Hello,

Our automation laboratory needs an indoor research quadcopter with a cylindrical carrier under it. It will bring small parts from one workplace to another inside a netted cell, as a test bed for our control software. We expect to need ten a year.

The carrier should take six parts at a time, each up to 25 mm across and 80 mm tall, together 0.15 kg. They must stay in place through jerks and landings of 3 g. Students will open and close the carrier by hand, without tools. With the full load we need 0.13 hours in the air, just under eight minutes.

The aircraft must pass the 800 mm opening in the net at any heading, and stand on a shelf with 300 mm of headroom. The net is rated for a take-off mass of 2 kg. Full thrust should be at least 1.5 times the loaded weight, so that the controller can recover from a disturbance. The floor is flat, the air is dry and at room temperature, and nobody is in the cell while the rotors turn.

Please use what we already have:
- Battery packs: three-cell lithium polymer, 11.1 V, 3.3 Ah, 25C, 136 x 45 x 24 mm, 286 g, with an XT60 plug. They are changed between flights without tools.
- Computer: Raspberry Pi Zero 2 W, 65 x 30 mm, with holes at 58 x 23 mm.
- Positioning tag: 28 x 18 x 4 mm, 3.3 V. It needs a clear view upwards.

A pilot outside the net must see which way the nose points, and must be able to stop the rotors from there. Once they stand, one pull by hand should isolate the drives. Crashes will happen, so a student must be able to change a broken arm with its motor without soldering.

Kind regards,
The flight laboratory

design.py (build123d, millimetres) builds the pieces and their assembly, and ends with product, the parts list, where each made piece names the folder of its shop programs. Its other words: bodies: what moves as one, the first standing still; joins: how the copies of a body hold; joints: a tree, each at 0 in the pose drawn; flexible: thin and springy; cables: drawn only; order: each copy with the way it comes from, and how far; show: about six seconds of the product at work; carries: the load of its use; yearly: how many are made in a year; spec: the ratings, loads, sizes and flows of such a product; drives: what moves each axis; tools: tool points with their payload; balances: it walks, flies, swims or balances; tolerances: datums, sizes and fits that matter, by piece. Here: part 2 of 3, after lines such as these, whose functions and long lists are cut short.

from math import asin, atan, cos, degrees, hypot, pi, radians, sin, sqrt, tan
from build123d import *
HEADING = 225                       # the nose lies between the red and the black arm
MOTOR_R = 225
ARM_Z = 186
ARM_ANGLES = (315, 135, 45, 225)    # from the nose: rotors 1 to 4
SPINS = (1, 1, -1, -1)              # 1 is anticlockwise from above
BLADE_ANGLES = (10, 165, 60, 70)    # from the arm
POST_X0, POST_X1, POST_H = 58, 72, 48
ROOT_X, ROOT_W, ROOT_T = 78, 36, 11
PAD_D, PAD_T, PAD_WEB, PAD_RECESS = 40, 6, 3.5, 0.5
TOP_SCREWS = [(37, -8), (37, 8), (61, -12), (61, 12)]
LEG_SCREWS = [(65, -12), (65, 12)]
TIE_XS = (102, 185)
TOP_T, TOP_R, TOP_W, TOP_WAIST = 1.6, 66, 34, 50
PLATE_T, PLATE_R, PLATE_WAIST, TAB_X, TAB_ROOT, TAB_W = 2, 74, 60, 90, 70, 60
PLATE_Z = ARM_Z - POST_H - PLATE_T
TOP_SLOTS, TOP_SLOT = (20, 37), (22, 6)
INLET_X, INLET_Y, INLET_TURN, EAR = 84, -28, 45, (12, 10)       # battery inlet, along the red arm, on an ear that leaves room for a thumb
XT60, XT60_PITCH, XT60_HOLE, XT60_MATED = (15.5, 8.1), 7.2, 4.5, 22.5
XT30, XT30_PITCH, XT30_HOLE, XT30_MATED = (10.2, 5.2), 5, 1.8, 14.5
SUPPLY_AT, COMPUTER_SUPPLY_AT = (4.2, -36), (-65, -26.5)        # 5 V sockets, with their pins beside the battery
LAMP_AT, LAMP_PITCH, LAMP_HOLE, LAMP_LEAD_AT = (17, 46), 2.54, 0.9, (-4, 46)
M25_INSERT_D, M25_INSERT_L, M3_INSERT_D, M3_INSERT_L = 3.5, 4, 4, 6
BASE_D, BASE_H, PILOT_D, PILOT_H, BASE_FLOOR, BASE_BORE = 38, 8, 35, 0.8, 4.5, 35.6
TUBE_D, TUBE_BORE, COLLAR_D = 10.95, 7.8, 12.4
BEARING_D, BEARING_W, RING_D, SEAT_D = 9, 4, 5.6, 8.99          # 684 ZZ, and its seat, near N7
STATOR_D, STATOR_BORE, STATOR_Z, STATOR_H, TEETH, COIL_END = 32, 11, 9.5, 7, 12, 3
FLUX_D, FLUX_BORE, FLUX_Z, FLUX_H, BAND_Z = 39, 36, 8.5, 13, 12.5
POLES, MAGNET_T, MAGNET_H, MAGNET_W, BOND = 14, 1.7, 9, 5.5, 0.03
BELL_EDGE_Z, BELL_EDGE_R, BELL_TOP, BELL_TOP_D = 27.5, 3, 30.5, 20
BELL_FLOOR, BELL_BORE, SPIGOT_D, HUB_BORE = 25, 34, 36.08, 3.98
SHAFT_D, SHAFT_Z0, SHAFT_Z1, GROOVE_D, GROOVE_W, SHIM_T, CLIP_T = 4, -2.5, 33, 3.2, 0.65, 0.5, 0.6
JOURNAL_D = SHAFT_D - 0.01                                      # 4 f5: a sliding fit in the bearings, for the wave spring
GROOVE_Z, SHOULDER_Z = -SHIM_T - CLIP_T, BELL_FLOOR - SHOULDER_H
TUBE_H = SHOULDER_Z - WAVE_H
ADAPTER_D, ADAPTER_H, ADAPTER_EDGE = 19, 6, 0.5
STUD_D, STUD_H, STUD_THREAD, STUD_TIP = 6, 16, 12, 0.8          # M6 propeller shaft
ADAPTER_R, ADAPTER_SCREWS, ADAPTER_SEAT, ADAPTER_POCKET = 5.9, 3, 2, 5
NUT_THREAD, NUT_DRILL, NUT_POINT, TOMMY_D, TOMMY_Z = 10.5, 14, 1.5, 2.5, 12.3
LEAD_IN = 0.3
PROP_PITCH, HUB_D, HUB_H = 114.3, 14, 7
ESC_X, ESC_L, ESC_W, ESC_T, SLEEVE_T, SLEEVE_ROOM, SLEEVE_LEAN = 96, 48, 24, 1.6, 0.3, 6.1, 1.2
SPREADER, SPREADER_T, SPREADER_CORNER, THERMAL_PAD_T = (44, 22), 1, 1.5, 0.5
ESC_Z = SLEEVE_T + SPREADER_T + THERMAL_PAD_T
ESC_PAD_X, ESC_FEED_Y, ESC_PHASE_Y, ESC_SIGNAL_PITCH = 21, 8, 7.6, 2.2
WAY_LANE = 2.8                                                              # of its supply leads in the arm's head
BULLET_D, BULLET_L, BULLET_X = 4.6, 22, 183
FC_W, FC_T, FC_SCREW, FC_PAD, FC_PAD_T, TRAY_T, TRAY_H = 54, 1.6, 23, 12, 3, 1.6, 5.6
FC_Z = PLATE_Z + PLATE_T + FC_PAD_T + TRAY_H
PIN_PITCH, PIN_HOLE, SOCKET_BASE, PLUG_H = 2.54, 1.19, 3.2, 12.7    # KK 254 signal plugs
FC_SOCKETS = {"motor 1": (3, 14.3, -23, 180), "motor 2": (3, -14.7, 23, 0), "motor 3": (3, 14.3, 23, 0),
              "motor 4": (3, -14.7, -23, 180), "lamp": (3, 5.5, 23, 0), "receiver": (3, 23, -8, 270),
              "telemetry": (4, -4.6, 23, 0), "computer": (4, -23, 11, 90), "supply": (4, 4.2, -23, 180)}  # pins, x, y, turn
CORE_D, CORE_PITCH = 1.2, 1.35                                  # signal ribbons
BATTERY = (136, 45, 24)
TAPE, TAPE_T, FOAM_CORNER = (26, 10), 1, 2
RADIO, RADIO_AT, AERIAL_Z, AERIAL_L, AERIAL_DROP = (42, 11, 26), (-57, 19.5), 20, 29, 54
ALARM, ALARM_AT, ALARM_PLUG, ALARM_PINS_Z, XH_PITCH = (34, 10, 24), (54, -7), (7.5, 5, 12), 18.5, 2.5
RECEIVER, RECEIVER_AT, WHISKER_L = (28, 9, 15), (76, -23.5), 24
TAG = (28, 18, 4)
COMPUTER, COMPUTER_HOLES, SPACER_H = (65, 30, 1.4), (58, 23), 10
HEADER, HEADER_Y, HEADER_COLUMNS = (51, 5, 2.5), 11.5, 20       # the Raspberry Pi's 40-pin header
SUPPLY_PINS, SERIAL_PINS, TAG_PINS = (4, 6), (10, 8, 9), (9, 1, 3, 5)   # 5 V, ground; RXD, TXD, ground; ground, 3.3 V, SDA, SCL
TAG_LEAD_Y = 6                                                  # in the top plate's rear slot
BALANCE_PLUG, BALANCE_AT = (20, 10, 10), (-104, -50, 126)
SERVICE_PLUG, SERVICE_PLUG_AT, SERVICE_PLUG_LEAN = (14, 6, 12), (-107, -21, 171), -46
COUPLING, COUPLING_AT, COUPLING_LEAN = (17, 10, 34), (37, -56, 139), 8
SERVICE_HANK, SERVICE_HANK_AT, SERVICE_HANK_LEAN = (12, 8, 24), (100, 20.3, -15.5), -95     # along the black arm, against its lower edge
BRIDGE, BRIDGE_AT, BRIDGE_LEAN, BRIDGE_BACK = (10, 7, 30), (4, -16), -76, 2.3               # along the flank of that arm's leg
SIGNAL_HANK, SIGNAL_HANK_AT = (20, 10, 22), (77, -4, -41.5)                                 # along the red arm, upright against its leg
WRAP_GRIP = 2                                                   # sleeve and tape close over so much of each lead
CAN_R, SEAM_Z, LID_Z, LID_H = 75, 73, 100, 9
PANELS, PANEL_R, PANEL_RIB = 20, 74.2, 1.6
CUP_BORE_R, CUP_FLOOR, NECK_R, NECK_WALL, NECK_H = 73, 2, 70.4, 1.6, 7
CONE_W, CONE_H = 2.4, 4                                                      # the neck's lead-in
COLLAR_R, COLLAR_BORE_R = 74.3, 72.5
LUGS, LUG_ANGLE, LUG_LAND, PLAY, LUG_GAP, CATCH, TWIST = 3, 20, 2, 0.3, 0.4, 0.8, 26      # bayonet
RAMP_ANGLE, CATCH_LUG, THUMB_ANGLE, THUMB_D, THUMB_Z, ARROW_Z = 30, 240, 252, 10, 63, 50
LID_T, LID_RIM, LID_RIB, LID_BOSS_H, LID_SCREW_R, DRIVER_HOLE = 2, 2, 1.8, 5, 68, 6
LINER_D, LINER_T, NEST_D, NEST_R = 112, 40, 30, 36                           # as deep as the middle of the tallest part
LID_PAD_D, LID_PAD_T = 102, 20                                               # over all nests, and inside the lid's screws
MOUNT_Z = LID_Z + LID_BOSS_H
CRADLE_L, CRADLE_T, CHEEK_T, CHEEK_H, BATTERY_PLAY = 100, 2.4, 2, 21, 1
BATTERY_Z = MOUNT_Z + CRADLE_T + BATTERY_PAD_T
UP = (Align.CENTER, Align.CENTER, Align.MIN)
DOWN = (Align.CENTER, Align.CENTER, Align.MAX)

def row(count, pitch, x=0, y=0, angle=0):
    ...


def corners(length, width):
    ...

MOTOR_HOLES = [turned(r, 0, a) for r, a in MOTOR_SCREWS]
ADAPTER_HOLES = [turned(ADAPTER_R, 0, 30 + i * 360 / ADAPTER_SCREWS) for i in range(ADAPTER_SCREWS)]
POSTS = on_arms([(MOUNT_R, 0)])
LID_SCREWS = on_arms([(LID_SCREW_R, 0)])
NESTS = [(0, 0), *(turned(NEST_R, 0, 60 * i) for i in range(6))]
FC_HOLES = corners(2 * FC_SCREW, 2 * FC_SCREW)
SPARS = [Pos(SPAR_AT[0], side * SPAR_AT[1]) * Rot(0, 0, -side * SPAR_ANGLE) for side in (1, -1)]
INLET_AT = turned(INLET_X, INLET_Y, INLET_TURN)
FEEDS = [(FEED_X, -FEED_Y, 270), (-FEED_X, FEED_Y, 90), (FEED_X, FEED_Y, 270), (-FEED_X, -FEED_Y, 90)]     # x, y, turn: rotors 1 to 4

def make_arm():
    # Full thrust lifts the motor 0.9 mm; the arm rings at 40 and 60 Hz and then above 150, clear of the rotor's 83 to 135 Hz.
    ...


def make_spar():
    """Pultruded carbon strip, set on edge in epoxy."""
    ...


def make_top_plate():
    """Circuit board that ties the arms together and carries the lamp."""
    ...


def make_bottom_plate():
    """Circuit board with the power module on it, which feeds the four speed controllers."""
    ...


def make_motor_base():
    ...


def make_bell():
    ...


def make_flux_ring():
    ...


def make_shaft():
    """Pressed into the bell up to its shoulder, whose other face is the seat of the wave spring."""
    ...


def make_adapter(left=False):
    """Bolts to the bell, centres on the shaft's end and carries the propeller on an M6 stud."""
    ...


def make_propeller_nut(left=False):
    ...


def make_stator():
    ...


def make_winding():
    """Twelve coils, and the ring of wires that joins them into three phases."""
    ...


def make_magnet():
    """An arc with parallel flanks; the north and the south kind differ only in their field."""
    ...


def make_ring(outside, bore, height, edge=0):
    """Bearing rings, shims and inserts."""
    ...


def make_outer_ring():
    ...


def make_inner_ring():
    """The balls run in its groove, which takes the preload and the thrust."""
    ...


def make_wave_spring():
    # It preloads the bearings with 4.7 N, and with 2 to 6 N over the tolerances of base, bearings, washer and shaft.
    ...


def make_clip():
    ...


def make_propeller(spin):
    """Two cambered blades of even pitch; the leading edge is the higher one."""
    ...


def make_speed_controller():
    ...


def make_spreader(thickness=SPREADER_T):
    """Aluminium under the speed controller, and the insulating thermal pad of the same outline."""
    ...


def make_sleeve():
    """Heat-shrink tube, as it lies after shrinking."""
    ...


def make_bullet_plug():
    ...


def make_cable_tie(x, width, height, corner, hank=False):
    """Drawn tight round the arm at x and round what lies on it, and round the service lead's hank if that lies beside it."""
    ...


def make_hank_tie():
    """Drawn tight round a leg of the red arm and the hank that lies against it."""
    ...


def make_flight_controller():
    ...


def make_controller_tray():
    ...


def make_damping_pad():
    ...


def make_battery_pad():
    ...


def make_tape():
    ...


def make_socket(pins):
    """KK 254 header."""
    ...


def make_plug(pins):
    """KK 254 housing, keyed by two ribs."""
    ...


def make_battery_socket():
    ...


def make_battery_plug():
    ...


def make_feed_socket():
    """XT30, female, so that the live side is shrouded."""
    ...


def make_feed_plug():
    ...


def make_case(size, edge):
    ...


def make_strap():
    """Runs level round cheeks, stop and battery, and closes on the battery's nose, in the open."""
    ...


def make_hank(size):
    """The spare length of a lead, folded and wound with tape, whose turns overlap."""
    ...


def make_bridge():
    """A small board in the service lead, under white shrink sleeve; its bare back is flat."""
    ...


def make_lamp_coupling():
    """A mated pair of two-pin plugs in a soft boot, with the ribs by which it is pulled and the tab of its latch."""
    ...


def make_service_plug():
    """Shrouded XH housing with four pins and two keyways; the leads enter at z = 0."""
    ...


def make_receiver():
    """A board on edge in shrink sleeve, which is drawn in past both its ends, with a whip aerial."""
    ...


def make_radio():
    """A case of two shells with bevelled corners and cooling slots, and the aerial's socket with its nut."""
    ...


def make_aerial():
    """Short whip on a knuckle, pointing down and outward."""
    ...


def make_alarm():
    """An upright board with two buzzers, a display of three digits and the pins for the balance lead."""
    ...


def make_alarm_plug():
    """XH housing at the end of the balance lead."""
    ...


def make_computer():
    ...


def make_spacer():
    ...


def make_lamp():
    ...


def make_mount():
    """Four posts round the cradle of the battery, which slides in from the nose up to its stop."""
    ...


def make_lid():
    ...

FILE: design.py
def make_collar():
    """The smooth upper third of the can, with the female half of the bayonet."""
    height, lug_r = LID_Z - SEAM_Z, NECK_R + PLAY
    with BuildPart() as collar:
        Cylinder(COLLAR_R, height, align=UP)
        chamfer(collar.edges().sort_by(Axis.Z)[0], LEAD_IN)
        Hole(COLLAR_BORE_R)
        chamfer(collar.edges().group_by(Axis.Z)[0].sort_by(SortBy.RADIUS)[0], 0.5)
        for i in range(LUGS):
            with BuildSketch(Plane.XZ.rotated((0, 0, i * 360 / LUGS - LUG_ANGLE / 2))):
                Polygon((lug_r + 0.5, 0), (COLLAR_BORE_R + 0.7, 0), (COLLAR_BORE_R + 0.7, LUG_LAND + COLLAR_BORE_R + 0.7 - lug_r),
                        (lug_r, LUG_LAND), (lug_r, 0.5), align=None)
            revolve(axis=Axis.Z, revolution_arc=LUG_ANGLE)
        # Brackets for the lid's screws
        for angle in ARM_ANGLES:
            with BuildSketch(Plane.XZ.rotated((0, 0, angle))):
                inner, outer = LID_SCREW_R - 4.5, COLLAR_BORE_R + 0.5
                Polygon((inner, height), (inner, height - 9), (outer, height - 9 - outer + inner), (outer, height), align=None)
            extrude(amount=4.5, both=True)
        with Locations(*[(x, y, height) for x, y in LID_SCREWS]):
            Hole(M3_INSERT_D / 2, M3_INSERT_L + 2)
    return collar.part


def make_cup():
    """The ribbed lower part of the can; its neck twists into the collar like a jar, clockwise from below."""
    bore, top, lug_r = NECK_R - NECK_WALL, SEAM_Z + NECK_H, COLLAR_BORE_R - PLAY
    lug_z = SEAM_Z + LUG_LAND - PLAY + LUG_GAP
    with BuildPart() as cup:
        with BuildSketch(Plane.XZ):
            Polygon((0, 0), (CAN_R - 0.5, 0), (CAN_R, 0.5), (CAN_R, SEAM_Z - 1), (CAN_R - 1, SEAM_Z), (NECK_R, SEAM_Z), (NECK_R, top),
                    (NECK_R - CONE_W, top + CONE_H), (bore - CONE_W, top + CONE_H), (bore, top), (bore, SEAM_Z - 2),
                    (CUP_BORE_R, SEAM_Z - 2 - CUP_BORE_R + bore), (CUP_BORE_R, CUP_FLOOR + 1.5), (CUP_BORE_R - 1.5, CUP_FLOOR), (0, CUP_FLOOR), align=None)
        revolve(axis=Axis.Z)
        # Shallow panels with bevelled edges, between narrow ribs
        with BuildPart(mode=Mode.PRIVATE) as panel:
            with BuildSketch(Plane.YZ.offset(CAN_R * cos(pi / PANELS) - 1)), Locations((0, SEAM_Z / 2)):
                RectangleRounded(2 * CAN_R * sin(pi / PANELS) - PANEL_RIB - 2.2, SEAM_Z - 8, 2)
            extrude(amount=2.2, taper=-45)
            Cylinder(PANEL_R, SEAM_Z, align=UP, rotation=(0, 0, 180), mode=Mode.SUBTRACT)
        with PolarLocations(0, PANELS):
            add(panel.part, mode=Mode.SUBTRACT)
        # Bayonet: three lugs, each with a stop at its end. The stop's back is a ramp: turned the wrong way, the cup is pushed off
        with BuildPart(mode=Mode.PRIVATE) as stop:
            with BuildSketch(Plane.XZ.rotated((0, 0, -RAMP_ANGLE / 2))):
                Polygon((NECK_R - 0.5, SEAM_Z), (lug_r, SEAM_Z), (lug_r, top - 1.5), (NECK_R - 0.5, top), align=None)
            revolve(axis=Axis.Z, revolution_arc=RAMP_ANGLE)
            with BuildSketch(Plane.YZ):
                run = NECK_R * sin(radians(RAMP_ANGLE / 2)) - 1
                Polygon((-run, SEAM_Z), (run + 2, SEAM_Z), (run + 2, top), (run, top), align=None)
            extrude(amount=CAN_R, mode=Mode.INTERSECT)
        with PolarLocations(0, LUGS, -(LUG_ANGLE + RAMP_ANGLE) / 2 - 0.1):
            add(stop.part)
        for i in range(LUGS):
            with BuildSketch(Plane.XZ.rotated((0, 0, i * 360 / LUGS - LUG_ANGLE / 2 - 1))):
                Polygon((NECK_R - 0.5, lug_z - 0.5), (lug_r, lug_z + lug_r - NECK_R), (lug_r, top - 1.5), (NECK_R - 0.5, top), align=None)
            revolve(axis=Axis.Z, revolution_arc=LUG_ANGLE + 1)
        # The catch, which the collar's lug rides over; the pad where a thumb presses the wall in to free it; the arrow of the way to close
        with BuildSketch(Plane.XY.offset(SEAM_Z)), PolarLocations(NECK_R, 1, CATCH_LUG + LUG_ANGLE / 2 + 0.4):
            Polygon((-0.5, 0), (PLAY + CATCH, 0), (PLAY + CATCH, 1), (-0.5, 5.5), align=None)
        extrude(amount=LUG_LAND, dir=(0, 0, 1))
        with BuildSketch(Plane.YZ.rotated((0, 0, THUMB_ANGLE)).offset(PANEL_R - 0.4)):
            with Locations((0, THUMB_Z)):
                Circle(THUMB_D / 2)
            with Locations((-1, ARROW_Z)):
                RegularPolygon(6, 3)
        extrude(amount=1, taper=45)
    return cup.part


def make_liner():
    """Foam with seven nests, which keeps the load from sliding and tipping."""
    with BuildPart() as liner:
        with BuildSketch():
            Circle(LINER_D / 2)
            with Locations(*NESTS):
                Circle(NEST_D / 2, mode=Mode.SUBTRACT)
        extrude(amount=LINER_T)
    return liner.part


def make_lid_pad():
    """Soft foam under the lid, which holds the load down."""
    with BuildPart() as pad:
        Cylinder(LID_PAD_D / 2, LID_PAD_T, align=DOWN)
    return pad.part


def make_screw(d, length, head_d, head_h, key, button=False):
    with BuildPart() as screw:
        Cylinder(head_d / 2, head_h, align=UP)
        if button:
            fillet(screw.edges().sort_by(Axis.Z)[-1], head_h - 0.25)
        else:
            chamfer(screw.edges().sort_by(Axis.Z)[-1], d / 12)
        Cylinder(d / 2, length, align=DOWN)
        chamfer(screw.edges().sort_by(Axis.Z)[0], 0.12 * d)
        with BuildSketch(Plane.XY.offset(head_h)):
            RegularPolygon(key / 2, 6, major_radius=False)
        extrude(amount=-0.55 * head_h, mode=Mode.SUBTRACT)
    return screw.part


# ======================================================================== Places
AIR = Rot(0, 0, HEADING)
FLIP = Rot(180, 0, 0)
ARMS = [AIR * Rot(0, 0, a) * Pos(0, 0, ARM_Z) for a in ARM_ANGLES]
MOTORS = [arm * Pos(MOTOR_R, 0, -PAD_RECESS) for arm in ARMS]
ROTORS = [motor * Rot(0, 0, a) for motor, a in zip(MOTORS, BLADE_ANGLES)]
BEARING_ZS = (0, TUBE_H - BEARING_W)
PROP_Z = BELL_TOP + ADAPTER_H
DECK_Z = PLATE_Z + PLATE_T
DECK = AIR * Pos(0, 0, DECK_Z)
ROOF = AIR * Pos(0, 0, ARM_Z + TOP_T)
FC_TOP = AIR * Pos(0, 0, FC_Z + FC_T)
SOCKETS = {name: (pins, FC_TOP * Pos(x, y) * Rot(0, 0, turn)) for name, (pins, x, y, turn) in FC_SOCKETS.items()}
SOCKETS["power module"], SOCKETS["computer supply"] = (4, DECK * Pos(*SUPPLY_AT)), (3, DECK * Pos(*COMPUTER_SUPPLY_AT))
SOCKETS_3, SOCKETS_4 = ([place for pins, place in SOCKETS.values() if pins == n] for n in (3, 4))
TAPES = [DECK * Pos(*RADIO_AT), DECK * Pos(*ALARM_AT), DECK * Pos(*RECEIVER_AT), ROOF]
COMPUTER_Z = ARM_Z - SPACER_H - COMPUTER[2]
INLET = DECK * Pos(*INLET_AT) * Rot(0, 0, INLET_TURN)
OUTLETS = [DECK * Pos(x, y) * Rot(0, 0, turn) for x, y, turn in FEEDS]
ALARM_PINS = TAPES[1] * Pos(ALARM[0] / 2, 0, TAPE_T + ALARM_PINS_Z)
ON_SERVICE_PLUG = Pos(*SERVICE_PLUG_AT) * Rot(0, SERVICE_PLUG_LEAN, 0)
ON_SERVICE_HANK = ARMS[0] * Pos(*SERVICE_HANK_AT) * Rot(0, SERVICE_HANK_LEAN, 0)
LEG_FLANK = ARMS[0] * Pos(TOP_R, ROOT_W / 2) * Rot(0, 0, degrees(atan(1 / (TOP_R - POST_X0))))
ON_BRIDGE = LEG_FLANK * Pos(BRIDGE_AT[0], BRIDGE_BACK, BRIDGE_AT[1]) * Rot(0, BRIDGE_LEAN, 0)
SERVICE_TIE_X = SERVICE_HANK_AT[0] - SERVICE_HANK[2] / 2
OVER_SLEEVE = (ESC_W + 2 * SLEEVE_T - 1.65 * SLEEVE_LEAN, SLEEVE_ROOM + 2 * SLEEVE_T, 1.1)      # width, height and corner under a tie
ON_COUPLING = Pos(*COUPLING_AT) * Rot(0, COUPLING_LEAN, 0)
ON_SIGNAL_HANK = ARMS[2] * Pos(*SIGNAL_HANK_AT) * Rot(0, 0, 90)

if __name__ == "__main__":
    arm, base, bell, flux_ring, shaft = make_arm(), make_motor_base(), make_bell(), make_flux_ring(), make_shaft()
    stator, winding, magnet, clip = make_stator(), make_winding(), make_magnet(), make_clip()
    outer_ring, inner_ring = make_outer_ring(), make_inner_ring()
    shim, adapter, nut = make_ring(RING_D, SHAFT_D + 0.05, SHIM_T), make_adapter(), make_propeller_nut()
    left_adapter, left_nut = make_adapter(left=True), make_propeller_nut(left=True)
    propeller_ccw, propeller_cw = make_propeller(1), make_propeller(-1)
    esc, sleeve, bullet = make_speed_controller(), make_sleeve(), make_bullet_plug()
    spreader, thermal_pad = make_spreader(), make_spreader(THERMAL_PAD_T)
    inner_tie = make_cable_tie(TIE_XS[0], *OVER_SLEEVE)
    outer_tie = make_cable_tie(TIE_XS[1], 3 * BULLET_D + 0.2, BULLET_D, BULLET_D / 2)
    socket_3, socket_4, plug_3, plug_4 = make_socket(3), make_socket(4), make_plug(3), make_plug(4)
    insert_25, insert_3 = make_ring(M25_INSERT_D, 2.5, -M25_INSERT_L), make_ring(M3_INSERT_D, 3, -M3_INSERT_L)
    screw_25, screw_3, button_3 = make_screw(2.5, 6, 4.5, 2.5, 2), make_screw(3, 8, 5.5, 3, 2.5), make_screw(3, 10, 5.7, 1.65, 2, True)
    damping_pad, tape, spacer = make_damping_pad(), make_tape(), make_spacer()
    spar, wave_spring, feed_socket, feed_plug = make_spar(), make_wave_spring(), make_feed_socket(), make_feed_plug()

    assembly = Compound(children=[
        AIR * Pos(0, 0, PLATE_Z) * make_bottom_plate(),  # Bottom plate-1
        AIR * Pos(0, 0, ARM_Z) * make_top_plate(),  # Top plate-1
        ARMS[0] * arm,  # Black arm-1
        ARMS[1] * arm,  # White arm-1
        ARMS[2] * arm,  # Red arm-1
        ARMS[3] * arm,  # White arm-2
        *[a * place * spar for a in ARMS for place in SPARS],  # Arm spar
        *[a * Pos(x, y) * insert_25 for a in ARMS for x, y in TOP_SCREWS],  # Head insert
        *[a * Pos(x, y, -POST_H) * FLIP * insert_25 for a in ARMS for x, y in LEG_SCREWS],  # Leg insert
        *[a * Pos(x, y, TOP_T) * screw_25 for a in ARMS for x, y in TOP_SCREWS],  # Top screw with thread lock
        *[a * Pos(x, y, -POST_H - PLATE_T) * FLIP * screw_25 for a in ARMS for x, y in LEG_SCREWS],  # Leg screw with thread lock
        *[m * base for m in MOTORS],  # Motor base
        *[m * stator for m in MOTORS],  # Motor stator
        *[m * winding for m in MOTORS],  # Motor winding
        *[m * Pos(0, 0, z) * outer_ring for m in MOTORS for z in BEARING_ZS],  # Bearing outer ring
        *[m * Pos(0, 0, z) * inner_ring for m in MOTORS for z in BEARING_ZS],  # Bearing inner ring
        *[m * Pos(x, y, -PAD_WEB) * FLIP * screw_3 for m in MOTORS for x, y in MOTOR_HOLES],  # Motor screw with thread lock
        *[r * shaft for r in ROTORS],  # Motor shaft
        *[r * Pos(0, 0, TUBE_H) * wave_spring for r in ROTORS],  # Wave spring
        *[r * Pos(0, 0, -SHIM_T) * shim for r in ROTORS],  # Thrust washer
        *[r * Pos(0, 0, GROOVE_Z) * clip for r in ROTORS],  # Shaft clip
        *[r * bell for r in ROTORS],  # Motor bell
        *[r * flux_ring for r in ROTORS],  # Rotor flux ring
        *[r * Rot(0, 0, i * 360 / POLES) * magnet for r in ROTORS for i in range(0, POLES, 2)],  # Rotor magnet north
        *[r * Rot(0, 0, i * 360 / POLES) * magnet for r in ROTORS for i in range(1, POLES, 2)],  # Rotor magnet south
        *[r * Pos(0, 0, BELL_TOP) * adapter for r in ROTORS[:2]],  # Right-hand adapter
        *[r * Pos(0, 0, BELL_TOP) * left_adapter for r in ROTORS[2:]],  # Left-hand adapter
        *[r * Pos(x, y, BELL_TOP + ADAPTER_SEAT) * screw_25 for r in ROTORS for x, y in ADAPTER_HOLES],  # Adapter screw with thread lock
        *[r * Pos(0, 0, PROP_Z) * propeller_ccw for r in ROTORS[:2]],  # Propeller CCW
        *[r * Pos(0, 0, PROP_Z) * propeller_cw for r in ROTORS[2:]],  # Propeller CW
        *[r * Pos(0, 0, PROP_Z + HUB_H) * nut for r in ROTORS[:2]],  # Right-hand spinner nut
        *[r * Pos(0, 0, PROP_Z + HUB_H) * left_nut for r in ROTORS[2:]],  # Left-hand spinner nut
        *[a * Pos(ESC_X, 0, SLEEVE_T) * spreader for a in ARMS],  # Heat spreader
        *[a * Pos(ESC_X, 0, SLEEVE_T + SPREADER_T) * thermal_pad for a in ARMS],  # Thermal pad
        *[a * Pos(ESC_X, 0, ESC_Z) * esc for a in ARMS],  # Speed controller
        *[a * Pos(ESC_X, 0) * sleeve for a in ARMS],  # Shrink sleeve
        *[a * Pos(BULLET_X, y, BULLET_D / 2) * bullet for a in ARMS for y, _ in row(3, BULLET_D + 0.1)],  # Bullet plug
        *[a * Pos(TIE_XS[0], 0) * inner_tie for a in ARMS],  # Inner cable tie
        *[a * Pos(TIE_XS[1], 0) * outer_tie for a in ARMS],  # Outer cable tie
        *[DECK * Pos(x, y) * damping_pad for x, y in corners(FC_W - FC_PAD, FC_W - FC_PAD)],  # Damping pad
        DECK * Pos(0, 0, FC_PAD_T) * make_controller_tray(),  # Controller tray-1
        *[AIR * Pos(x, y, FC_Z) * insert_25 for x, y in FC_HOLES],  # Tray insert
        AIR * Pos(0, 0, FC_Z) * make_flight_controller(),  # Flight controller-1
        *[FC_TOP * Pos(x, y) * screw_25 for x, y in FC_HOLES],  # Board screw with nylon patch
        *[ROOF * Pos(x, y) * screw_25 for x, y in corners(*COMPUTER_HOLES)],  # Board screw with nylon patch
        *[AIR * Pos(x, y, COMPUTER_Z) * FLIP * screw_25 for x, y in corners(*COMPUTER_HOLES)],  # Board screw with nylon patch
        *[place * socket_3 for place in SOCKETS_3],  # Socket 3 pin
        *[place * socket_4 for place in SOCKETS_4],  # Socket 4 pin
        *[place * Pos(0, 0, SOCKET_BASE) * plug_3 for place in SOCKETS_3],  # Plug 3 pin
        *[place * Pos(0, 0, SOCKET_BASE) * plug_4 for place in SOCKETS_4],  # Plug 4 pin
        INLET * make_battery_socket(),  # Battery socket-1
        INLET * make_battery_plug(),  # Battery plug-1
        *[place * feed_socket for place in OUTLETS],  # Feed socket
        *[place * feed_plug for place in OUTLETS],  # Feed plug
        *[place * tape for place in TAPES],  # Foam tape
        TAPES[0] * Pos(0, 0, TAPE_T) * make_radio(),  # Telemetry radio-1
        TAPES[0] * Pos(0, 0, TAPE_T) * make_aerial(),  # Aerial-1
        TAPES[1] * Pos(0, 0, TAPE_T) * make_alarm(),  # Voltage alarm-1
        ALARM_PINS * make_alarm_plug(),  # Alarm plug-1
        TAPES[2] * Pos(0, 0, TAPE_T) * make_receiver(),  # Radio receiver-1
        ON_BRIDGE * make_bridge(),  # Serial bridge-1
        ON_COUPLING * make_lamp_coupling(),  # Lamp coupling-1
        ON_SERVICE_PLUG * make_service_plug(),  # Service plug-1
        ON_SERVICE_HANK * make_hank(SERVICE_HANK),  # Service lead hank-1
        ARMS[0] * Pos(SERVICE_TIE_X, 0) * make_cable_tie(SERVICE_TIE_X, *OVER_SLEEVE, hank=True),  # Service lead tie-1
        ON_SIGNAL_HANK * make_hank(SIGNAL_HANK),  # Signal lead hank-1
        ARMS[2] * Pos(0, 0, SIGNAL_HANK_AT[2] + SIGNAL_HANK[2] / 2) * make_hank_tie(),  # Hank tie-1
        TAPES[3] * Pos(0, 0, TAPE_T) * make_case(TAG, 1),  # Positioning tag-1
        *[AIR * Pos(x, y, ARM_Z - SPACER_H) * spacer for x, y in corners(*COMPUTER_HOLES)],  # Spacer
        AIR * Pos(0, 0, COMPUTER_Z) * make_computer(),  # Onboard computer-1
        ROOF * Pos(*LAMP_AT) * make_lamp(),  # Red lamp-1
        AIR * Pos(0, 0, MOUNT_Z) * make_mount(),  # Mount-1
        *[AIR * Pos(x, y, PLATE_Z) * insert_3 for x, y in POSTS],  # Carrier insert
        *[AIR * Pos(x, y, MOUNT_Z) * FLIP * insert_3 for x, y in POSTS],  # Carrier insert
        *[AIR * Pos(x, y, LID_Z) * insert_3 for x, y in LID_SCREWS],  # Carrier insert
        *[DECK * Pos(x, y) * screw_3 for x, y in POSTS],  # Mount screw with nylon patch
        *[AIR * Pos(x, y, LID_Z) * FLIP * button_3 for x, y in POSTS],  # Lid screw with nylon patch
        *[AIR * Pos(x, y, MOUNT_Z) * button_3 for x, y in LID_SCREWS],  # Lid screw with nylon patch
        AIR * Pos(0, 0, MOUNT_Z + CRADLE_T) * make_battery_pad(),  # Cradle pad-1
        AIR * Pos(0, 0, BATTERY_Z) * make_case(BATTERY, 3),  # Battery-1
        AIR * Pos(0, 0, MOUNT_Z) * make_strap(),  # Strap-1
        Pos(*BALANCE_AT) * Pos(0, 0, -BALANCE_PLUG[2] / 2) * make_case(BALANCE_PLUG, 1.5),  # Balance plug-1
        AIR * Pos(0, 0, LID_Z) * make_lid(),  # Lid-1
        AIR * Pos(0, 0, LID_Z) * make_lid_pad(),  # Lid pad-1
        AIR * Pos(0, 0, SEAM_Z) * make_collar(),  # Collar-1
        AIR * make_cup(),  # Cup-1
        AIR * Pos(0, 0, CUP_FLOOR) * make_liner(),  # Liner-1
    ])


# ======================================================================== Product
def copies(name, first, last):
    return [f"{name}-{n}" for n in range(first, last + 1)]


def of(name, k, each=1):
    """The copies of a piece that belong to arm k."""
    return copies(name, (k - 1) * each + 1, k * each)


def point(place, x=0, y=0, z=0):
    return [round(v, 2) for v in (place * Pos(x, y, z)).position]


def way(place, x, y, z):
    return [round(v, 4) for v in ((place * Pos(x, y, z)).position - place.position).normalized()]


def lead(d, colour, *stations):
    """A cable through stations of (place, point, direction)."""
    return {"d": d, "finish": f"{COLOURS[colour]} plastic", "through": [["frame", point(p, *at), way(p, *to)] for p, at, to in stations]}


def ribbon(colours, *stations, ends=(CORE_PITCH, PIN_PITCH), pads=(), twist=0):
    """Cores side by side; they fan out to the pins, which lie along x of the last station's place.
    They start on pads in the first station's place, if these are given, and turn by twist along the way."""
    ways = [Vector(way(p, *to)) for p, _, to in stations]
    across = [Vector(way(stations[-1][0], *FORE))]
    for before, after in zip(ways[-2::-1], ways[::-1]):
        side = across[0] - (before + after) * (across[0].dot(before) / (1 + before.dot(after)))
        across.insert(0, side.rotate(Axis((0, 0, 0), before), twist / (len(stations) - 1)))
    pitches = [ends[0], *[CORE_PITCH] * (len(stations) - 2), ends[1]]
    cores = [[(Pos(side * pitch * lane) * p, at, to) for (p, at, to), side, pitch in zip(stations, across, pitches)] for lane, _ in row(len(colours), 1)]
    for core, pad in zip(cores, pads):
        core[0] = stations[0][0], pad, stations[0][2]
    return [lead(CORE_D, colour, *core) for colour, core in zip(colours, cores)]


def header_pins(numbers, z):
    """Pin 1 of the computer's header lies at the card's end; the odd pins are the inner row."""
    return [(row(HEADER_COLUMNS, PIN_PITCH)[(n - 1) // 2][0], HEADER_Y + (-1) ** n * PIN_PITCH / 2, z) for n in numbers]


def put(names, direction=None, travel=20, **words):
    names = [names] if isinstance(names, str) else names
    return {"put": names, **({"from": list(direction), "travel": travel} if direction else {}), **words}


COLOURS = {"black": "#17171a", "red": "#b5261d", "orange": "#e2763a", "brown": "#4f2f1c", "yellow": "#c9a653", "purple": "#4b2a5c", "blue": "#26325c",
           "dark red": "#5e1f1f"}
ABOVE, BELOW, WORLD = (0, 0, 1), (0, 0, -1), Location()
FORE, AFT, LEFT, RIGHT = (1, 0, 0), (-1, 0, 0), (0, 1, 0), (0, -1, 0)
FOUR = (1, 2, 3, 4)
ARM_NAMES = ("Black arm-1", "White arm-1", "Red arm-1", "White arm-2")
PROPELLERS = ("Propeller CCW-1", "Propeller CCW-2", "Propeller CW-1", "Propeller CW-2")
ADAPTERS, NUTS = ([f"{hand}-hand {piece}-{n}" for hand in ("Right", "Left") for n in (1, 2)] for piece in ("adapter", "spinner nut"))
PLATE_SOCKETS = ["Battery socket-1", "Socket 3 pin-7", "Socket 4 pin-4", *copies("Feed socket", 1, 4)]
PLUG_TOP = SOCKET_BASE + PLUG_H
SLACK_LOOP = [((200, 11, 1.5), LEFT), ((200, 20, 0), LEFT), ((200, 26, 6), ABOVE), ((200, 20, 12), RIGHT), ((200, 8.5, 7), (0, -1, -0.3))]   # beside the red arm's motor


def magnets(k):
    return of("Rotor magnet north", k, POLES // 2) + of("Rotor magnet south", k, POLES // 2)


def rotor_body(k):
    return [PROPELLERS[k - 1], *of("Motor shaft", k), *of("Motor bell", k), *of("Rotor flux ring", k), *magnets(k),
            *of("Bearing inner ring", k, 2), *of("Wave spring", k), *of("Thrust washer", k), *of("Shaft clip", k), ADAPTERS[k - 1],
            *of("Adapter screw with thread lock", k, ADAPTER_SCREWS), NUTS[k - 1]]


def arm_joins(k):
    arm = ARM_NAMES[k - 1]
    # Here and in tray, mount and collar the inserts are knurled and melted in, not pressed cold
    return [*[[n, arm, "press"] for n in of("Head insert", k, 4) + of("Leg insert", k, 2)],
            *[[n, arm, "glue"] for n in of("Arm spar", k, 2)],
            # The inner rings slide on the oiled shaft, kept by spring, washer and clip, so that the rotor comes out by hand
            *[[n, f"Motor base-{k}", "press"] for n in of("Bearing outer ring", k, 2)],
            [f"Motor stator-{k}", f"Motor base-{k}", "glue"],
            [f"Motor shaft-{k}", f"Motor bell-{k}", "press"], [f"Rotor flux ring-{k}", f"Motor bell-{k}", "press"],
            *[[n, f"Rotor flux ring-{k}", "glue"] for n in magnets(k)],
            [f"Shaft clip-{k}", f"Motor shaft-{k}", "snap"],
            [f"Thermal pad-{k}", f"Heat spreader-{k}", "glue"], [f"Thermal pad-{k}", f"Speed controller-{k}", "glue"],
            [f"Inner cable tie-{k}", arm, "tie"], [f"Inner cable tie-{k}", f"Shrink sleeve-{k}", "tie"],
            [f"Outer cable tie-{k}", arm, "tie"], *[[f"Outer cable tie-{k}", n, "tie"] for n in of("Bullet plug", k, 3)[::2]]]


def arm_steps(k):
    """Motor, arm and speed controller are built aside."""
    lower, upper = zip(of("Bearing outer ring", k, 2), of("Bearing inner ring", k, 2))
    return [
        {"group": f"rotor {k}", "steps": [
            put(of("Motor bell", k)), put(of("Motor shaft", k), BELOW, 25), put(of("Rotor flux ring", k), BELOW, 30),
            # North and south by turns; once the glue has set, the rotor is balanced to G6.3 with epoxy putty inside the bell's spigot
            put(magnets(k), BELOW)]},
        {"group": f"motor {k}", "steps": [
            put(of("Motor base", k)), put(list(upper), ABOVE),
            put(of("Motor stator", k) + of("Motor winding", k), ABOVE, 25), put(of("Wave spring", k), ABOVE),
            # The lower seat is still open: a tubular anvil passes it, backs the upper inner ring and guides the shaft against the magnets' pull
            put(f"@rotor {k}", ABOVE, 35),
            # A flat punch bears on both rings of the lower bearing, with the base held by its rim and the shaft's upper end backed
            put(list(lower), BELOW), put(of("Thrust washer", k), BELOW), put(of("Shaft clip", k), way(ROTORS[k - 1], *AFT), 25),
            put(ADAPTERS[k - 1], ABOVE), put(of("Adapter screw with thread lock", k, ADAPTER_SCREWS), ABOVE, 30)]},
        {"group": f"arm {k}", "steps": [
            put(ARM_NAMES[k - 1]), put(of("Head insert", k, 4), ABOVE), put(of("Leg insert", k, 2), BELOW), put(of("Arm spar", k, 2), ABOVE),
            put(f"@motor {k}", ABOVE), put(of("Motor screw with thread lock", k, 4), BELOW, 60)]},
        # The bare board takes its firmware through the C2 pads and gets its leads and plugs, before it is sleeved
        {"group": f"speed controller {k}", "steps": [
            put(of("Heat spreader", k)), put(of("Thermal pad", k), ABOVE), put(of("Speed controller", k), ABOVE),
            put(of("Shrink sleeve", k), way(ARMS[k - 1], *FORE), 55)]}]      # it goes on wide and is shrunk by hot air

def arm_leads(k):
    """Supply and signal to a speed controller, and the three phases on to its motor."""
    a, pad_x, pad_z, leads = ARMS[k - 1], ESC_X - ESC_PAD_X, ESC_Z + ESC_T, []
    flank = 1 if k > 2 else -1
    for side, colour in ((1, "red"), (-1, "black")):
        leads.append(lead(2.6, colour, (a, (pad_x, side * ESC_FEED_Y, pad_z + 1.3), AFT), (a, (58, side * WAY_LANE, 6), AFT),
                          (a, (48.5, side * WAY_LANE, -3.5), BELOW), (a, (46 + side * flank, 14.5 * flank + side, -19.5 + 2 * side * flank), (-0.15, flank, -0.15)),
                          (OUTLETS[k - 1], (-side * XT30_PITCH / 2, 0, XT30_MATED), BELOW)))
    for side, colour in ((1, "orange" if k % 2 else "purple"), (-1, "brown")):
        y = side * CORE_PITCH / 2
        down = [(a, (pad_x, side * ESC_SIGNAL_PITCH / 2, pad_z + CORE_D / 2), AFT), (a, (53, y, 8), AFT), (a, (43, y, -2), BELOW), (a, (43, y, -9), BELOW)]
        if k == 3:      # out through the arch to the hank of its spare length, and back
            out, back = (y + SIGNAL_HANK_AT[1] + lane for lane in (-0.5, 2.5))
            x, _, z = SIGNAL_HANK_AT
            leads.append(lead(CORE_D, colour, *down, (a, (45, out, -26), (0.3, 0, -1)), (a, (62, out, -43), (1, 0, -0.3)),
                              (a, (x - 4.5, out, z - 4.5), FORE), (a, (x, out, z), ABOVE)))
            leads.append(lead(CORE_D, colour, (a, (x, back, z), BELOW), (a, (x - 4.5, back, z - 4.5), AFT), (a, (62, back, -43), (-1, 0, 0.3)),
                              (a, (43, back + 2, -28), (-0.6, 0, 1)), (a, (33, y, -15), AFT), plug_end(f"motor {k}", -side)))
        else:
            leads.append(lead(CORE_D, colour, *down, (a, (37, y, -15), AFT), plug_end(f"motor {k}", -side)))
    for lane in (-1, 0, 1):
        y, end = lane * (BULLET_D + 0.1), BULLET_L / 2
        leads.append(lead(2.2, "black", (a, (ESC_X + ESC_PAD_X, lane * ESC_PHASE_Y, pad_z + 1.1), FORE),
                          (a, (145, lane * 3, 1.8), FORE), (a, (BULLET_X - end, y, BULLET_D / 2), FORE)))
        slack = [(a, at, to) for at, to in SLACK_LOOP] if (k, lane) == (3, 1) else []
        leads.append(lead(1.8, "black", (a, (BULLET_X + end, y, BULLET_D / 2), FORE), *slack,
                          (a, (MOTOR_R - BASE_D / 2, lane * 2.4, BASE_FLOOR + 0.7), FORE), (a, (MOTOR_R - 14.5, lane * 2.4, BASE_FLOOR + 1), FORE)))
    return leads


def plug_end(name, pin=0):
    return SOCKETS[name][1], (pin * PIN_PITCH, 0, PLUG_TOP), BELOW


# Rails
#   Battery, 11.1 V: about 20 A in hover, 48 A lasting, 80 A for a few seconds at full throttle. 12 AWG leads > XT60 (60 A lasting, twice that
#     for seconds) > 60 A slow fuse, which opens on a short of the planes and carries 80 A for minutes > shunts > planes of the bottom plate >
#     for each rotor a 25 A fuse > XT30 (15 A lasting, 30 A peak) > 16 AWG pair > 30 A speed controller > three phase leads with bullet plugs >
#     motor (12 A lasting, 20 A for seconds).
#   5 V, 1 A: fuse and 3 A step-down converter on the bottom plate > four-core lead, with the current and voltage signals > flight controller >
#     a resettable fuse each > receiver, telemetry radio and lamp (through its coupling), each by its own lead and keyed plug.
#   5 V, 0.5 A: a fuse and a 2 A converter of its own on the bottom plate > two-core lead > pins 4 and 6 of the computer's header;
#     its 3.3 V on pins 1 and 9 > positioning tag.
#     A short on any of these outlets leaves the controller running.
#   3.3 V: a regulator on each speed controller, and one on the flight controller behind two diodes, from 5 V or from USB, which feeds nothing else.
#   The pack has no cut-off, which would drop the aircraft: the balance lead takes the cell voltages to the alarm,
#   and the flight controller reads the pack's voltage.
# Signals: a pair of cores from the flight controller to each speed controller; the motors have no encoder and no brake.
#   The flight controller sends to the computer's pin 10 and listens to its pin 8, with ground on 9; the tag answers by I2C on pins 3 and 5.
# Stop: the stop button is the kill switch of the hand transmitter, by way of the receiver. A speed controller without pulses, in reset or
#   with a stalled rotor holds its bridges off. Pulling the XT60 isolates the drives, once the rotors stand.
# Firmware: the speed controllers take theirs before they are sleeved; the flight controller by USB, with the boot button beside it held.
# Service: the computer's USB pads > serial bridge, 10 mA from their 5 V > four-core lead > plug on the left: a console while the top plate stays on.
NOSE, LEAD_Z, LEAD_TURN = BATTERY[0] / 2, BATTERY_Z + 18, 14
HEADER_Z = COMPUTER_Z + COMPUTER[2] + HEADER[2]
LAMP_TWIST, SERIAL_TWIST, SUPPLY_TWIST = 150, 90, 180       # so that each core meets its own pad
SERVICE_CORES = ("yellow", "yellow", "orange", "brown")


def battery_lead(colour, y, pin, radius, sag):
    """Out under the plate's ear, up in front of it, and over in an upright bow into the plug."""
    bow, top = INLET * Pos(pin * XT60_PITCH / 2, 0) * Rot(0, 0, LEAD_TURN), XT60_MATED + 4
    return lead(4.2, colour, (AIR, (NOSE, y, LEAD_Z), FORE), (INLET, (pin - 11, 2.5 * pin - 14, LEAD_Z - DECK_Z - sag / 2), (1, 0.15, -0.1)),
                (bow, (2 * radius - 15, -4, LEAD_Z - DECK_Z - sag), (1, 0.3, 0)), (bow, (2 * radius, 0, 4), ABOVE), (bow, (2 * radius, 0, top), ABOVE),
                (bow, (radius, 0, top + radius), AFT), (bow, (0, 0, top), BELOW), (bow, (0, 0, XT60_MATED), BELOW))


cables = [
    *[cable for k in FOUR for cable in arm_leads(k)],
    battery_lead("black", 17.5, 1, 13, 1), battery_lead("dark red", 12.5, -1, 19, 5),
    *[lead(1.4, "black", (AIR, (NOSE, -14 + dy + side, LEAD_Z + dz), FORE),
           (WORLD, (BALANCE_AT[0] + BALANCE_PLUG[0] / 2, BALANCE_AT[1] - side, BALANCE_AT[2] + dy / 2), AFT))
      for dy, dz in ((-3, -2), (3, 2)) for side in (-0.8, 0.8)],
    *[lead(2, colour, (WORLD, (BALANCE_AT[0] - 7 + 2.4 * i, BALANCE_AT[1], BALANCE_AT[2] + BALANCE_PLUG[2] / 2), (0.4, 0, 1)),
           (WORLD, (-98 + i, -52, 146.5 - 2 * i), (1, -0.1, 0.5)), (WORLD, (-74, -57, 157.5 - 2.2 * i), (1, 0, 0.35)),
           (ALARM_PINS, (ALARM_PLUG[0], 0, (1.5 - i) * XH_PITCH), AFT))
      for i, colour in enumerate(("brown", "red", "orange", "orange"))],
    *ribbon(("red", "purple", "purple", "black"), (SOCKETS["power module"][1], (0, 0, PLUG_TOP), ABOVE), (AIR, (*SUPPLY_AT, 165), ABOVE),
            (AIR, (SUPPLY_AT[0], -29.5, 171.5), LEFT), plug_end("supply"), ends=(PIN_PITCH, PIN_PITCH)),
    *ribbon(("yellow", "yellow", "brown"), (TAPES[2], (3, 0, TAPE_T + RECEIVER[2]), ABOVE), (AIR, (72, -20, 163), (-1, 0.5, 0.5)), (AIR, (55, -6, 167), (-1, 0.8, 0.1)),
            (AIR, (42, 0, 168), AFT), (AIR, (30, -6, 170), (-1, -0.3, 0)), plug_end("receiver")),
    *ribbon(SERVICE_CORES, (ON_SERVICE_HANK, (0, 0, WRAP_GRIP), BELOW), (ON_SERVICE_PLUG, (0, 0, 0), ABOVE), ends=(CORE_PITCH, XH_PITCH)),
    *ribbon(SERVICE_CORES, (ON_SERVICE_HANK, (0, 0, SERVICE_HANK[2] - WRAP_GRIP), ABOVE), (ON_BRIDGE, (0, 0, WRAP_GRIP), ABOVE), ends=(CORE_PITCH, CORE_PITCH)),
    *ribbon(SERVICE_CORES, (ON_BRIDGE, (0, 0, BRIDGE[2] - WRAP_GRIP), ABOVE), (AIR, (35, -18.5, 175), (-1, -0.3, -0.7)), (AIR, (21, -16, 168), (-1, 0.4, 0)),
            (AIR * Rot(0, 0, 90), (-12.5, -9, COMPUTER_Z), ABOVE), ends=(CORE_PITCH, CORE_PITCH)),
    # The radio's lead hangs out of the flank in a bight, beside the lamp's
    *ribbon(("red", "purple", "purple", "purple"), (DECK, (RADIO_AT[0] + RADIO[0] / 2, RADIO_AT[1] - 2, 21), FORE), (AIR, (-26, 25, 168), (0.6, 1, 0.8)),
            (AIR, (-8, 43, 176), (1, 1, 0.1)), (WORLD, (32, -54, 172), (-0.3, -0.7, -1)), (WORLD, (25, -66, 152), (-0.3, -0.2, -1)),
            (WORLD, (23, -60, 144), LEFT), (WORLD, (23, -54, 153), (0.1, 0, 1)), (WORLD, (26, -48, 173), (0.1, 0.6, 1)),
            (AIR, (0, 33, 178), RIGHT), plug_end("telemetry")),
    # Lamp and computer have service loops, 95 mm long or more: the top plate lifts 55 mm with all plugged in, and none ties the damped controller to it
    *ribbon(("black", "red"), (ROOF, LAMP_LEAD_AT, ABOVE), (ROOF, (LAMP_LEAD_AT[0], 53, 7), LEFT), (ROOF, (0, 62, 0), (0.4, 0.4, -1)),
            (ON_COUPLING, (0, 0, COUPLING[2]), BELOW), ends=(LAMP_PITCH, CORE_PITCH), pads=row(2, LAMP_PITCH, *LAMP_LEAD_AT), twist=LAMP_TWIST),
    *ribbon(("black", "red"), (ON_COUPLING, (0, 0, 0), BELOW), (WORLD, (33, -63, 133), (-0.6, -1, 0)), (WORLD, (27, -71, 143), (-0.2, 0, 1)),
            (WORLD, (31, -64, 165), (0.3, 0.5, 1)), (WORLD, (30, -46, 181), (-0.4, 1, 0)), (AIR, (6, 31, 174), (0, -1, -0.6)),
            plug_end("lamp", -0.5), ends=(CORE_PITCH, PIN_PITCH)),
    *ribbon(("blue", "blue", "black"), (AIR, (-15, HEADER_Y, COMPUTER_Z), BELOW), (AIR, (-13.5, 3.5, 165), RIGHT), (AIR, (-25, -5, 163.5), AFT),
            (AIR, (-58, -6, 166), AFT), (AIR, (-65.5, 1.5, 167), LEFT), (AIR, (-58, 9, 168.5), FORE), (AIR, (-29, 10.5, 170), FORE),
            plug_end("computer", 0.5), pads=header_pins(SERIAL_PINS, COMPUTER_Z), twist=SERIAL_TWIST),
    *ribbon(("red", "black"), (AIR, (-20, HEADER_Y, COMPUTER_Z), BELOW), (AIR, (-19.5, 5, 169), RIGHT), (AIR, (-19.5, -5, 169), RIGHT),
            (AIR, (-28, -13, 166), AFT), (AIR, (-72, -13, 160), AFT), (AIR, (-81, -20, 164), (0, -1, 0.6)), (AIR, (-73, -26.5, 168), FORE),
            plug_end("computer supply", -0.5), pads=header_pins(SUPPLY_PINS, COMPUTER_Z), twist=SUPPLY_TWIST),
    *ribbon(("black", "red", "blue", "blue"), (AIR, (-TOP_SLOTS[0], HEADER_Y, HEADER_Z), ABOVE), (ROOF, (-TOP_SLOTS[0], TAG_LEAD_Y, 1), ABOVE),
            (ROOF, (-TOP_SLOTS[0], TAG_LEAD_Y, TAPE_T + TAG[2]), ABOVE), (ROOF, (4.5 - TOP_SLOTS[0], TAG_LEAD_Y, TAPE_T + TAG[2] + 4.5), FORE),
            (ROOF * Pos(9 - TOP_SLOTS[0], TAG_LEAD_Y) * Rot(0, 0, -90), (0, 0, TAPE_T + TAG[2]), BELOW),
            ends=(CORE_PITCH, CORE_PITCH), pads=header_pins(TAG_PINS, HEADER_Z)),
]

STATOR_UNIT = "wound brushless motor stator 3207, 12 slots, 930 rpm/V, 12 A, sensorless"
RADIO_UNIT = "telemetry radio 868 MHz 5 V 0.5 W with aerial"
M25_SCREW, M3_SCREW, M25_INSERT = ({"bought": name, "finish": finish} for name, finish in (
    ("ISO4762 M2.5x6", "blackened steel"), ("ISO4762 M3x8", "blackened steel"), ("INSERT M2.5x4", "brass")))


def thread(male, d, pitch, start, end):
    return {"male": male, "d": d, "pitch": pitch, "from": list(start), "to": list(end)}


product = {
    "name": "Indoor research quadcopter drone with a cylindrical carrier",
    "yearly": 10,
    "pieces": {
        "Bottom plate": {"folder": "bottom_plate", "material": "FR4", "finish": "black plastic"},
        "Top plate": {"folder": "top_plate", "material": "FR4", "finish": "black plastic"},
        "Black arm": {"folder": "arm", "material": "PA12", "finish": "#24262b paint"},
        "White arm": {"folder": "arm", "material": "PA12", "finish": "#e4e2da paint"},
        "Red arm": {"folder": "arm", "material": "PA12", "finish": "#8c1a18 paint"},
        "Arm spar": {"bought": "pultruded carbon-fibre strip 8 x 1 x 135, 125 GPa", "finish": "#1a1b1d plastic", "grams": 1.7},
        "Head insert": M25_INSERT, "Leg insert": M25_INSERT, "Tray insert": M25_INSERT,
        "Carrier insert": {"bought": "INSERT M3x6", "finish": "brass"},
        "Top screw with thread lock": M25_SCREW, "Leg screw with thread lock": M25_SCREW,
        "Adapter screw with thread lock": M25_SCREW, "Board screw with nylon patch": M25_SCREW,
        "Motor screw with thread lock": M3_SCREW, "Mount screw with nylon patch": M3_SCREW,
        "Lid screw with nylon patch": {"bought": "ISO7380 M3x10", "finish": "blackened steel"},
        "Motor base": {"folder": "motor_base", "material": "aluminium 6061-T6", "finish": "aluminium",
                       "threads": [thread(False, 3, 0.5, (x, y, 0), (x, y, BASE_FLOOR)) for x, y in MOTOR_HOLES]},
        "Motor stator": {"bought": STATOR_UNIT, "material": "electrical steel M270-35A", "finish": "dark green paint", "grams": 19},
        "Motor winding": {"bought": STATOR_UNIT, "material": "copper", "finish": "copper", "grams": 12},
        "Bearing outer ring": {"bought": "BEARING 684"}, "Bearing inner ring": {"bought": "BEARING 684"},
        "Motor shaft": {"folder": "motor_shaft", "material": "stainless steel 420", "finish": "stainless steel"},
        "Thrust washer": {"bought": "brass shim washer 4 x 5.6 x 0.5", "material": "brass C260", "finish": "brass", "grams": 0.05},
        "Wave spring": {"bought": "crest-to-crest wave spring for a 4 mm shaft, free length 1.5, 6.6 N/mm", "material": "stainless spring steel 301",
                        "finish": "stainless steel", "grams": 0.03},
        "Shaft clip": {"bought": "DIN6799 3.2"},
        "Motor bell": {"folder": "motor_bell", "material": "aluminium 6061-T6", "finish": "#2b2d33 anodised aluminium",
                       "threads": [thread(False, 2.5, 0.45, (x, y, BELL_TOP), (x, y, BELL_FLOOR)) for x, y in ADAPTER_HOLES]},
        "Rotor flux ring": {"folder": "flux_ring", "material": "mild steel S235", "finish": "blackened steel"},
        **{f"Rotor magnet {pole}": {"bought": f"neodymium arc magnet N45SH 9 x 5.5 x 1.7, {pole} pole inward, marked", "finish": "nickel", "grams": 0.64}
           for pole in ("north", "south")},
        # Each propeller's drag tightens its nut: right-hand threads on the anticlockwise rotors, left-hand on the others
        **{f"{hand}-hand adapter": {"folder": f"{hand.lower()}_adapter", "material": "aluminium 7075-T6", "finish": "aluminium", "threads": [
            {**thread(True, STUD_D, 1, (0, 0, ADAPTER_H + STUD_H), (0, 0, ADAPTER_H + STUD_H - STUD_THREAD)), "left": hand == "Left"}]} for hand in ("Right", "Left")},
        **{f"{hand}-hand spinner nut": {"folder": f"{hand.lower()}_nut", "material": "aluminium 6061-T6", "finish": "aluminium", "threads": [
            {**thread(False, STUD_D, 1, (0, 0, 0), (0, 0, NUT_THREAD)), "left": hand == "Left"}]} for hand in ("Right", "Left")},
        "Propeller CCW": {"bought": "propeller 10 x 4.5 inch, anticlockwise", "material": "PA6-GF30", "finish": "#4a4c52 plastic", "grams": 11},
        "Propeller CW": {"bought": "propeller 10 x 4.5 inch, clockwise", "material": "PA6-GF30", "finish": "#4a4c52 plastic", "grams": 11},
        "Speed controller": {"folder": "speed_controller", "material": "FR4", "finish": "blue plastic"},
        "Heat spreader": {"folder": "heat_spreader", "material": "aluminium 5052-H32", "finish": "aluminium"},
        "Thermal pad": {"bought": "self-adhesive thermal pad 44 x 22 x 0.5, 3 W/mK", "material": "silicone", "finish": "light grey rubber", "grams": 1.1},
        "Shrink sleeve": {"bought": "heat-shrink sleeve 25.4 mm, 2:1", "material": "HDPE", "finish": "black plastic", "grams": 0.9, "flexible": True},
        "Bullet plug": {"bought": "bullet connector pair 3.5 mm 40 A, sleeved", "finish": "black plastic", "grams": 1.4},
        "Inner cable tie": {"bought": "cable tie 2.5 x 150", "material": "PA6", "finish": "black plastic", "grams": 0.4, "flexible": True},
        "Outer cable tie": {"bought": "cable tie 2.5 x 150", "material": "PA6", "finish": "black plastic", "grams": 0.3, "flexible": True},
        "Damping pad": {"folder": "damping_pad", "material": "foam", "finish": "dark grey foam"},
        "Controller tray": {"folder": "controller_tray", "material": "PETG", "finish": "#b9892f plastic"},
        "Flight controller": {"folder": "flight_controller", "material": "FR4", "finish": "green plastic"},
        "Socket 3 pin": {"bought": "KK 254 header connector 3 pin 4 A", "finish": "#d9cfb4 plastic", "grams": 0.4},
        "Socket 4 pin": {"bought": "KK 254 header connector 4 pin 4 A", "finish": "#d9cfb4 plastic", "grams": 0.5},
        "Plug 3 pin": {"bought": "KK 254 plug housing 3 pin with contacts", "finish": "#b8a47a plastic", "grams": 0.5},
        "Plug 4 pin": {"bought": "KK 254 plug housing 4 pin with contacts", "finish": "#b8a47a plastic", "grams": 0.7},
        "Battery socket": {"bought": "XT60 male connector 60 A", "finish": "#d9b327 plastic", "grams": 3.3},
        "Battery plug": {"bought": "XT60 female connector 60 A", "finish": "#d9b327 plastic", "grams": 3.5},
        "Feed socket": {"bought": "XT30 female board connector 30 A", "finish": "#d9b327 plastic", "grams": 0.8},
        "Feed plug": {"bought": "XT30 male connector 30 A", "finish": "#d9b327 plastic", "grams": 0.9},
        "Foam tape": {"folder": "foam_tape", "material": "foam", "finish": "dark grey foam"},
        "Telemetry radio": {"bought": RADIO_UNIT, "finish": "#8d8d82 plastic", "grams": 16},
        "Aerial": {"bought": RADIO_UNIT, "finish": "black plastic", "grams": 4},
        "Voltage alarm": {"bought": "lithium cell monitor and low-voltage alarm, 1 to 8 cells", "finish": "#5d4030 plastic", "grams": 9},
        "Alarm plug": {"bought": "XH plug housing 4 pin with contacts", "finish": "#e8e6dc plastic", "grams": 0.5},
        "Radio receiver": {"bought": "radio control receiver 2.4 GHz 5 V 0.3 W, serial output", "finish": "#a9835a plastic", "grams": 4},
        "Serial bridge": {"bought": "in-line USB to serial bridge 5 V 0.05 W, sleeved", "finish": "#e6e2de plastic", "grams": 1.5},
        "Lamp coupling": {"bought": "in-line connector pair 2 pin 3 A, with boot", "finish": "#9c8e84 plastic", "grams": 2.5},
        "Service plug": {"bought": "XH wire-to-wire connector 4 pin with contacts", "finish": "#ddd5bd plastic", "grams": 0.7},
        "Service lead hank": {"bought": "extension lead 4 cores 28 AWG x 200, folded and taped", "finish": "#b8945a plastic", "grams": 2},
        "Signal lead hank": {"bought": "extension lead 2 cores 26 AWG x 300, folded and taped", "finish": "#a58d62 plastic", "grams": 2.5},
        "Service lead tie": {"bought": "cable tie 2.5 x 200", "material": "PA6", "finish": "black plastic", "grams": 0.4, "flexible": True},
        "Hank tie": {"bought": "cable tie 2.5 x 150", "material": "PA6", "finish": "#b8a47a plastic", "grams": 0.3, "flexible": True},
        "Positioning tag": {"bought": "ultra-wideband positioning tag with compass 3.3 V 0.5 W", "finish": "black plastic", "grams": 4},
        "Spacer": {"bought": "hexagon spacer M2.5 x 10, female both ends", "material": "aluminium 6061-T6", "finish": "aluminium", "grams": 0.35,
                   "threads": [thread(False, 2.5, 0.45, (0, 0, 0), (0, 0, SPACER_H))]},
        "Onboard computer": {"bought": "single-board computer Raspberry Pi Zero 2 W 5 V 2 W", "finish": "green plastic", "grams": 11},
        "Red lamp": {"bought": "LED 5", "finish": "#ff1a2e plastic"},
        "Mount": {"folder": "mount", "material": "PETG", "finish": "black plastic"},
        "Cradle pad": {"folder": "cradle_pad", "material": "foam", "finish": "dark grey foam"},
        "Battery": {"bought": "lithium polymer battery 3S 11.1 V 3.3 Ah 25C with balance lead", "finish": "#1f261f plastic", "grams": 286},
        "Strap": {"bought": "hook-and-loop strap 12 x 400", "material": "fabric", "finish": "black fabric", "grams": 4, "flexible": True},
        "Balance plug": {"bought": "balance lead connector pair, 4 pin, with guard", "finish": "#3a2752 plastic", "grams": 2},
        "Lid": {"folder": "lid", "material": "PETG", "finish": "#c4c4bc plastic"},
        "Collar": {"folder": "collar", "material": "PETG", "finish": "#121413 plastic"},
        "Cup": {"folder": "cup", "material": "PETG", "finish": "#121413 plastic"},
        "Lid pad": {"bought": "soft polyurethane foam disc 102 x 20, 30 kg/m3, 4 kPa at 40% compression", "material": "foam",
                    "finish": "dark grey foam", "grams": 4.9},
        "Liner": {"bought": "polyethylene foam disc 112 x 40, 30 kg/m3, with seven 30 mm holes, one central and six on a 72 mm circle", "material": "foam",
                  "finish": "dark grey foam", "grams": 5.9},
    },
    "bodies": {"frame": ["Bottom plate-1"], **{f"rotor {k}": rotor_body(k) for k in FOUR}},
    "joins": [
        *[join for k in FOUR for join in arm_joins(k)],
        *[[pad, other, "glue"] for pad in copies("Damping pad", 1, 4) for other in ("Bottom plate-1", "Controller tray-1")],
        *[[n, "Controller tray-1", "press"] for n in copies("Tray insert", 1, 4)],
        *[[n, "Flight controller-1", "solder"] for n in copies("Socket 3 pin", 1, 6) + copies("Socket 4 pin", 1, 3)],
        *[[n, "Bottom plate-1", "solder"] for n in PLATE_SOCKETS], ["Red lamp-1", "Top plate-1", "solder"],
        # Plugs hold by their sprung contacts and the sockets' ramps, and pull off by hand
        *[[f"Plug {pins} pin-{n}", f"Socket {pins} pin-{n}", "press"] for pins, count in ((3, 7), (4, 4)) for n in range(1, count + 1)],
        ["Battery plug-1", "Battery socket-1", "press"], ["Alarm plug-1", "Voltage alarm-1", "press"],
        *[[f"Feed plug-{k}", f"Feed socket-{k}", "press"] for k in FOUR],
        *[[f"Foam tape-{n}", other, "glue"] for n, pair in enumerate((("Bottom plate-1", "Telemetry radio-1"), ("Bottom plate-1", "Voltage alarm-1"),
          ("Bottom plate-1", "Radio receiver-1"), ("Top plate-1", "Positioning tag-1")), 1) for other in pair],
        *[[n, "Mount-1", "press"] for n in copies("Carrier insert", 1, 8)], *[[n, "Collar-1", "press"] for n in copies("Carrier insert", 9, 12)],
        ["Hank tie-1", "Red arm-1", "tie"], ["Hank tie-1", "Signal lead hank-1", "tie"],
        ["Service lead tie-1", "Black arm-1", "tie"], ["Service lead tie-1", "Service lead hank-1", "tie"],
        ["Serial bridge-1", "Black arm-1", "glue"],     # a dab of neutral silicone, which peels off when the top plate is to come away
        ["Cradle pad-1", "Mount-1", "glue"], ["Liner-1", "Cup-1", "glue"], ["Lid pad-1", "Lid-1", "glue"],
        ["Strap-1", "Mount-1", "tie"], ["Strap-1", "Battery-1", "tie"],     # drawn tight and closed by hook and loop
        ["Cup-1", "Collar-1", "snap"],      # three bayonet lugs carry the cup, and only their catch snaps
    ],
    "joints": [{"name": f"rotor {k}", "type": "hinge", "on": "frame", "moves": f"rotor {k}", "at": point(MOTORS[k - 1], z=STATOR_Z),
                "axis": [0, 0, SPINS[k - 1]]} for k in FOUR],
    # 930 rpm/V at 11.1 V: 10,300 rpm unloaded; 0.0103 N m an ampere, at 12 and 20 A.
    # Loaded hover takes 5,000 rpm and 0.07 N m, and 8 N of thrust 7,200 rpm and 0.14 N m.
    "drives": [{"joint": f"rotor {k}", "by": [f"Motor stator-{k}", f"Rotor flux ring-{k}"], "rated": 0.12, "peak": 0.2, "speed": 61800} for k in FOUR],
    "tools": [{"on": "Cup-1", "at": [0, 0, CUP_FLOOR], "payload_kg": 0.15}],
    "carries": [{"on": ["Cup-1"], "newtons": 4.5}],     # the payload at 3 g
    "balances": True,       # it flies, and at rest stands on the cup
    "tolerances": {
        "Motor base": {"general": "ISO 2768-mK", "datums": [[6, 0, 0], [0, 0, BEARING_W / 2]], "features": [
            {"at": [0, 0, BEARING_W / 2], "size": "JS7", "ra": 0.8}, {"at": [0, 0, TUBE_H - BEARING_W / 2], "size": "JS7", "position": 0.03, "ra": 0.8},
            # The stator's seat, which centres it in the air gap, and the shoulders of the bearings
            {"at": [TUBE_D / 2, 0, STATOR_Z + STATOR_H / 2], "size": "js7", "position": 0.03},
            *[{"at": [(SEAT_D + TUBE_BORE) / 4, 0, z], "place": 0.04} for z in (BEARING_W, TUBE_H - BEARING_W)]]},
        "Motor shaft": {"general": "ISO 2768-mK", "datums": [[RING_D / 2 - LEAD_IN, 0, SHOULDER_Z], [JOURNAL_D / 2, 0, TUBE_H / 2]], "features": [
            *[{"at": [d / 2, 0, z], "size": "h5", "ra": 0.4} for d, z in ((JOURNAL_D, TUBE_H / 2), (SHAFT_D, BELL_FLOOR + 3))],
            {"at": [GROOVE_D / 2, 0, GROOVE_Z + GROOVE_W / 2], "size": "h11"}, {"at": [RING_D / 2 - LEAD_IN, 0, BELL_FLOOR], "place": 0.05},
            *[{"at": [(GROOVE_D + SHAFT_D) / 4, 0, z], "place": 0.02} for z in (GROOVE_Z, GROOVE_Z + GROOVE_W)]]},
        "Motor bell": {"general": "ISO 2768-mK", "features": [
            {"at": [0, 0, BELL_FLOOR + 2], "size": "H6"}, {"at": [SPIGOT_D / 2, 0, FLUX_Z + FLUX_H - 2], "size": "js7", "position": 0.04}]},
        "Rotor flux ring": {"general": "ISO 2768-mK", "features": [{"at": [FLUX_BORE / 2, 0, FLUX_Z + FLUX_H / 2], "size": "H7"}]}},
    "cables": cables,
    "order": [
        *[step for k in FOUR for step in arm_steps(k)],
        {"group": "controller", "steps": [
            put("Controller tray-1"), put(copies("Tray insert", 1, 4), ABOVE), put("Flight controller-1", ABOVE),
            put(copies("Socket 3 pin", 1, 6) + copies("Socket 4 pin", 1, 3), ABOVE), put(copies("Board screw with nylon patch", 1, 4), ABOVE)]},
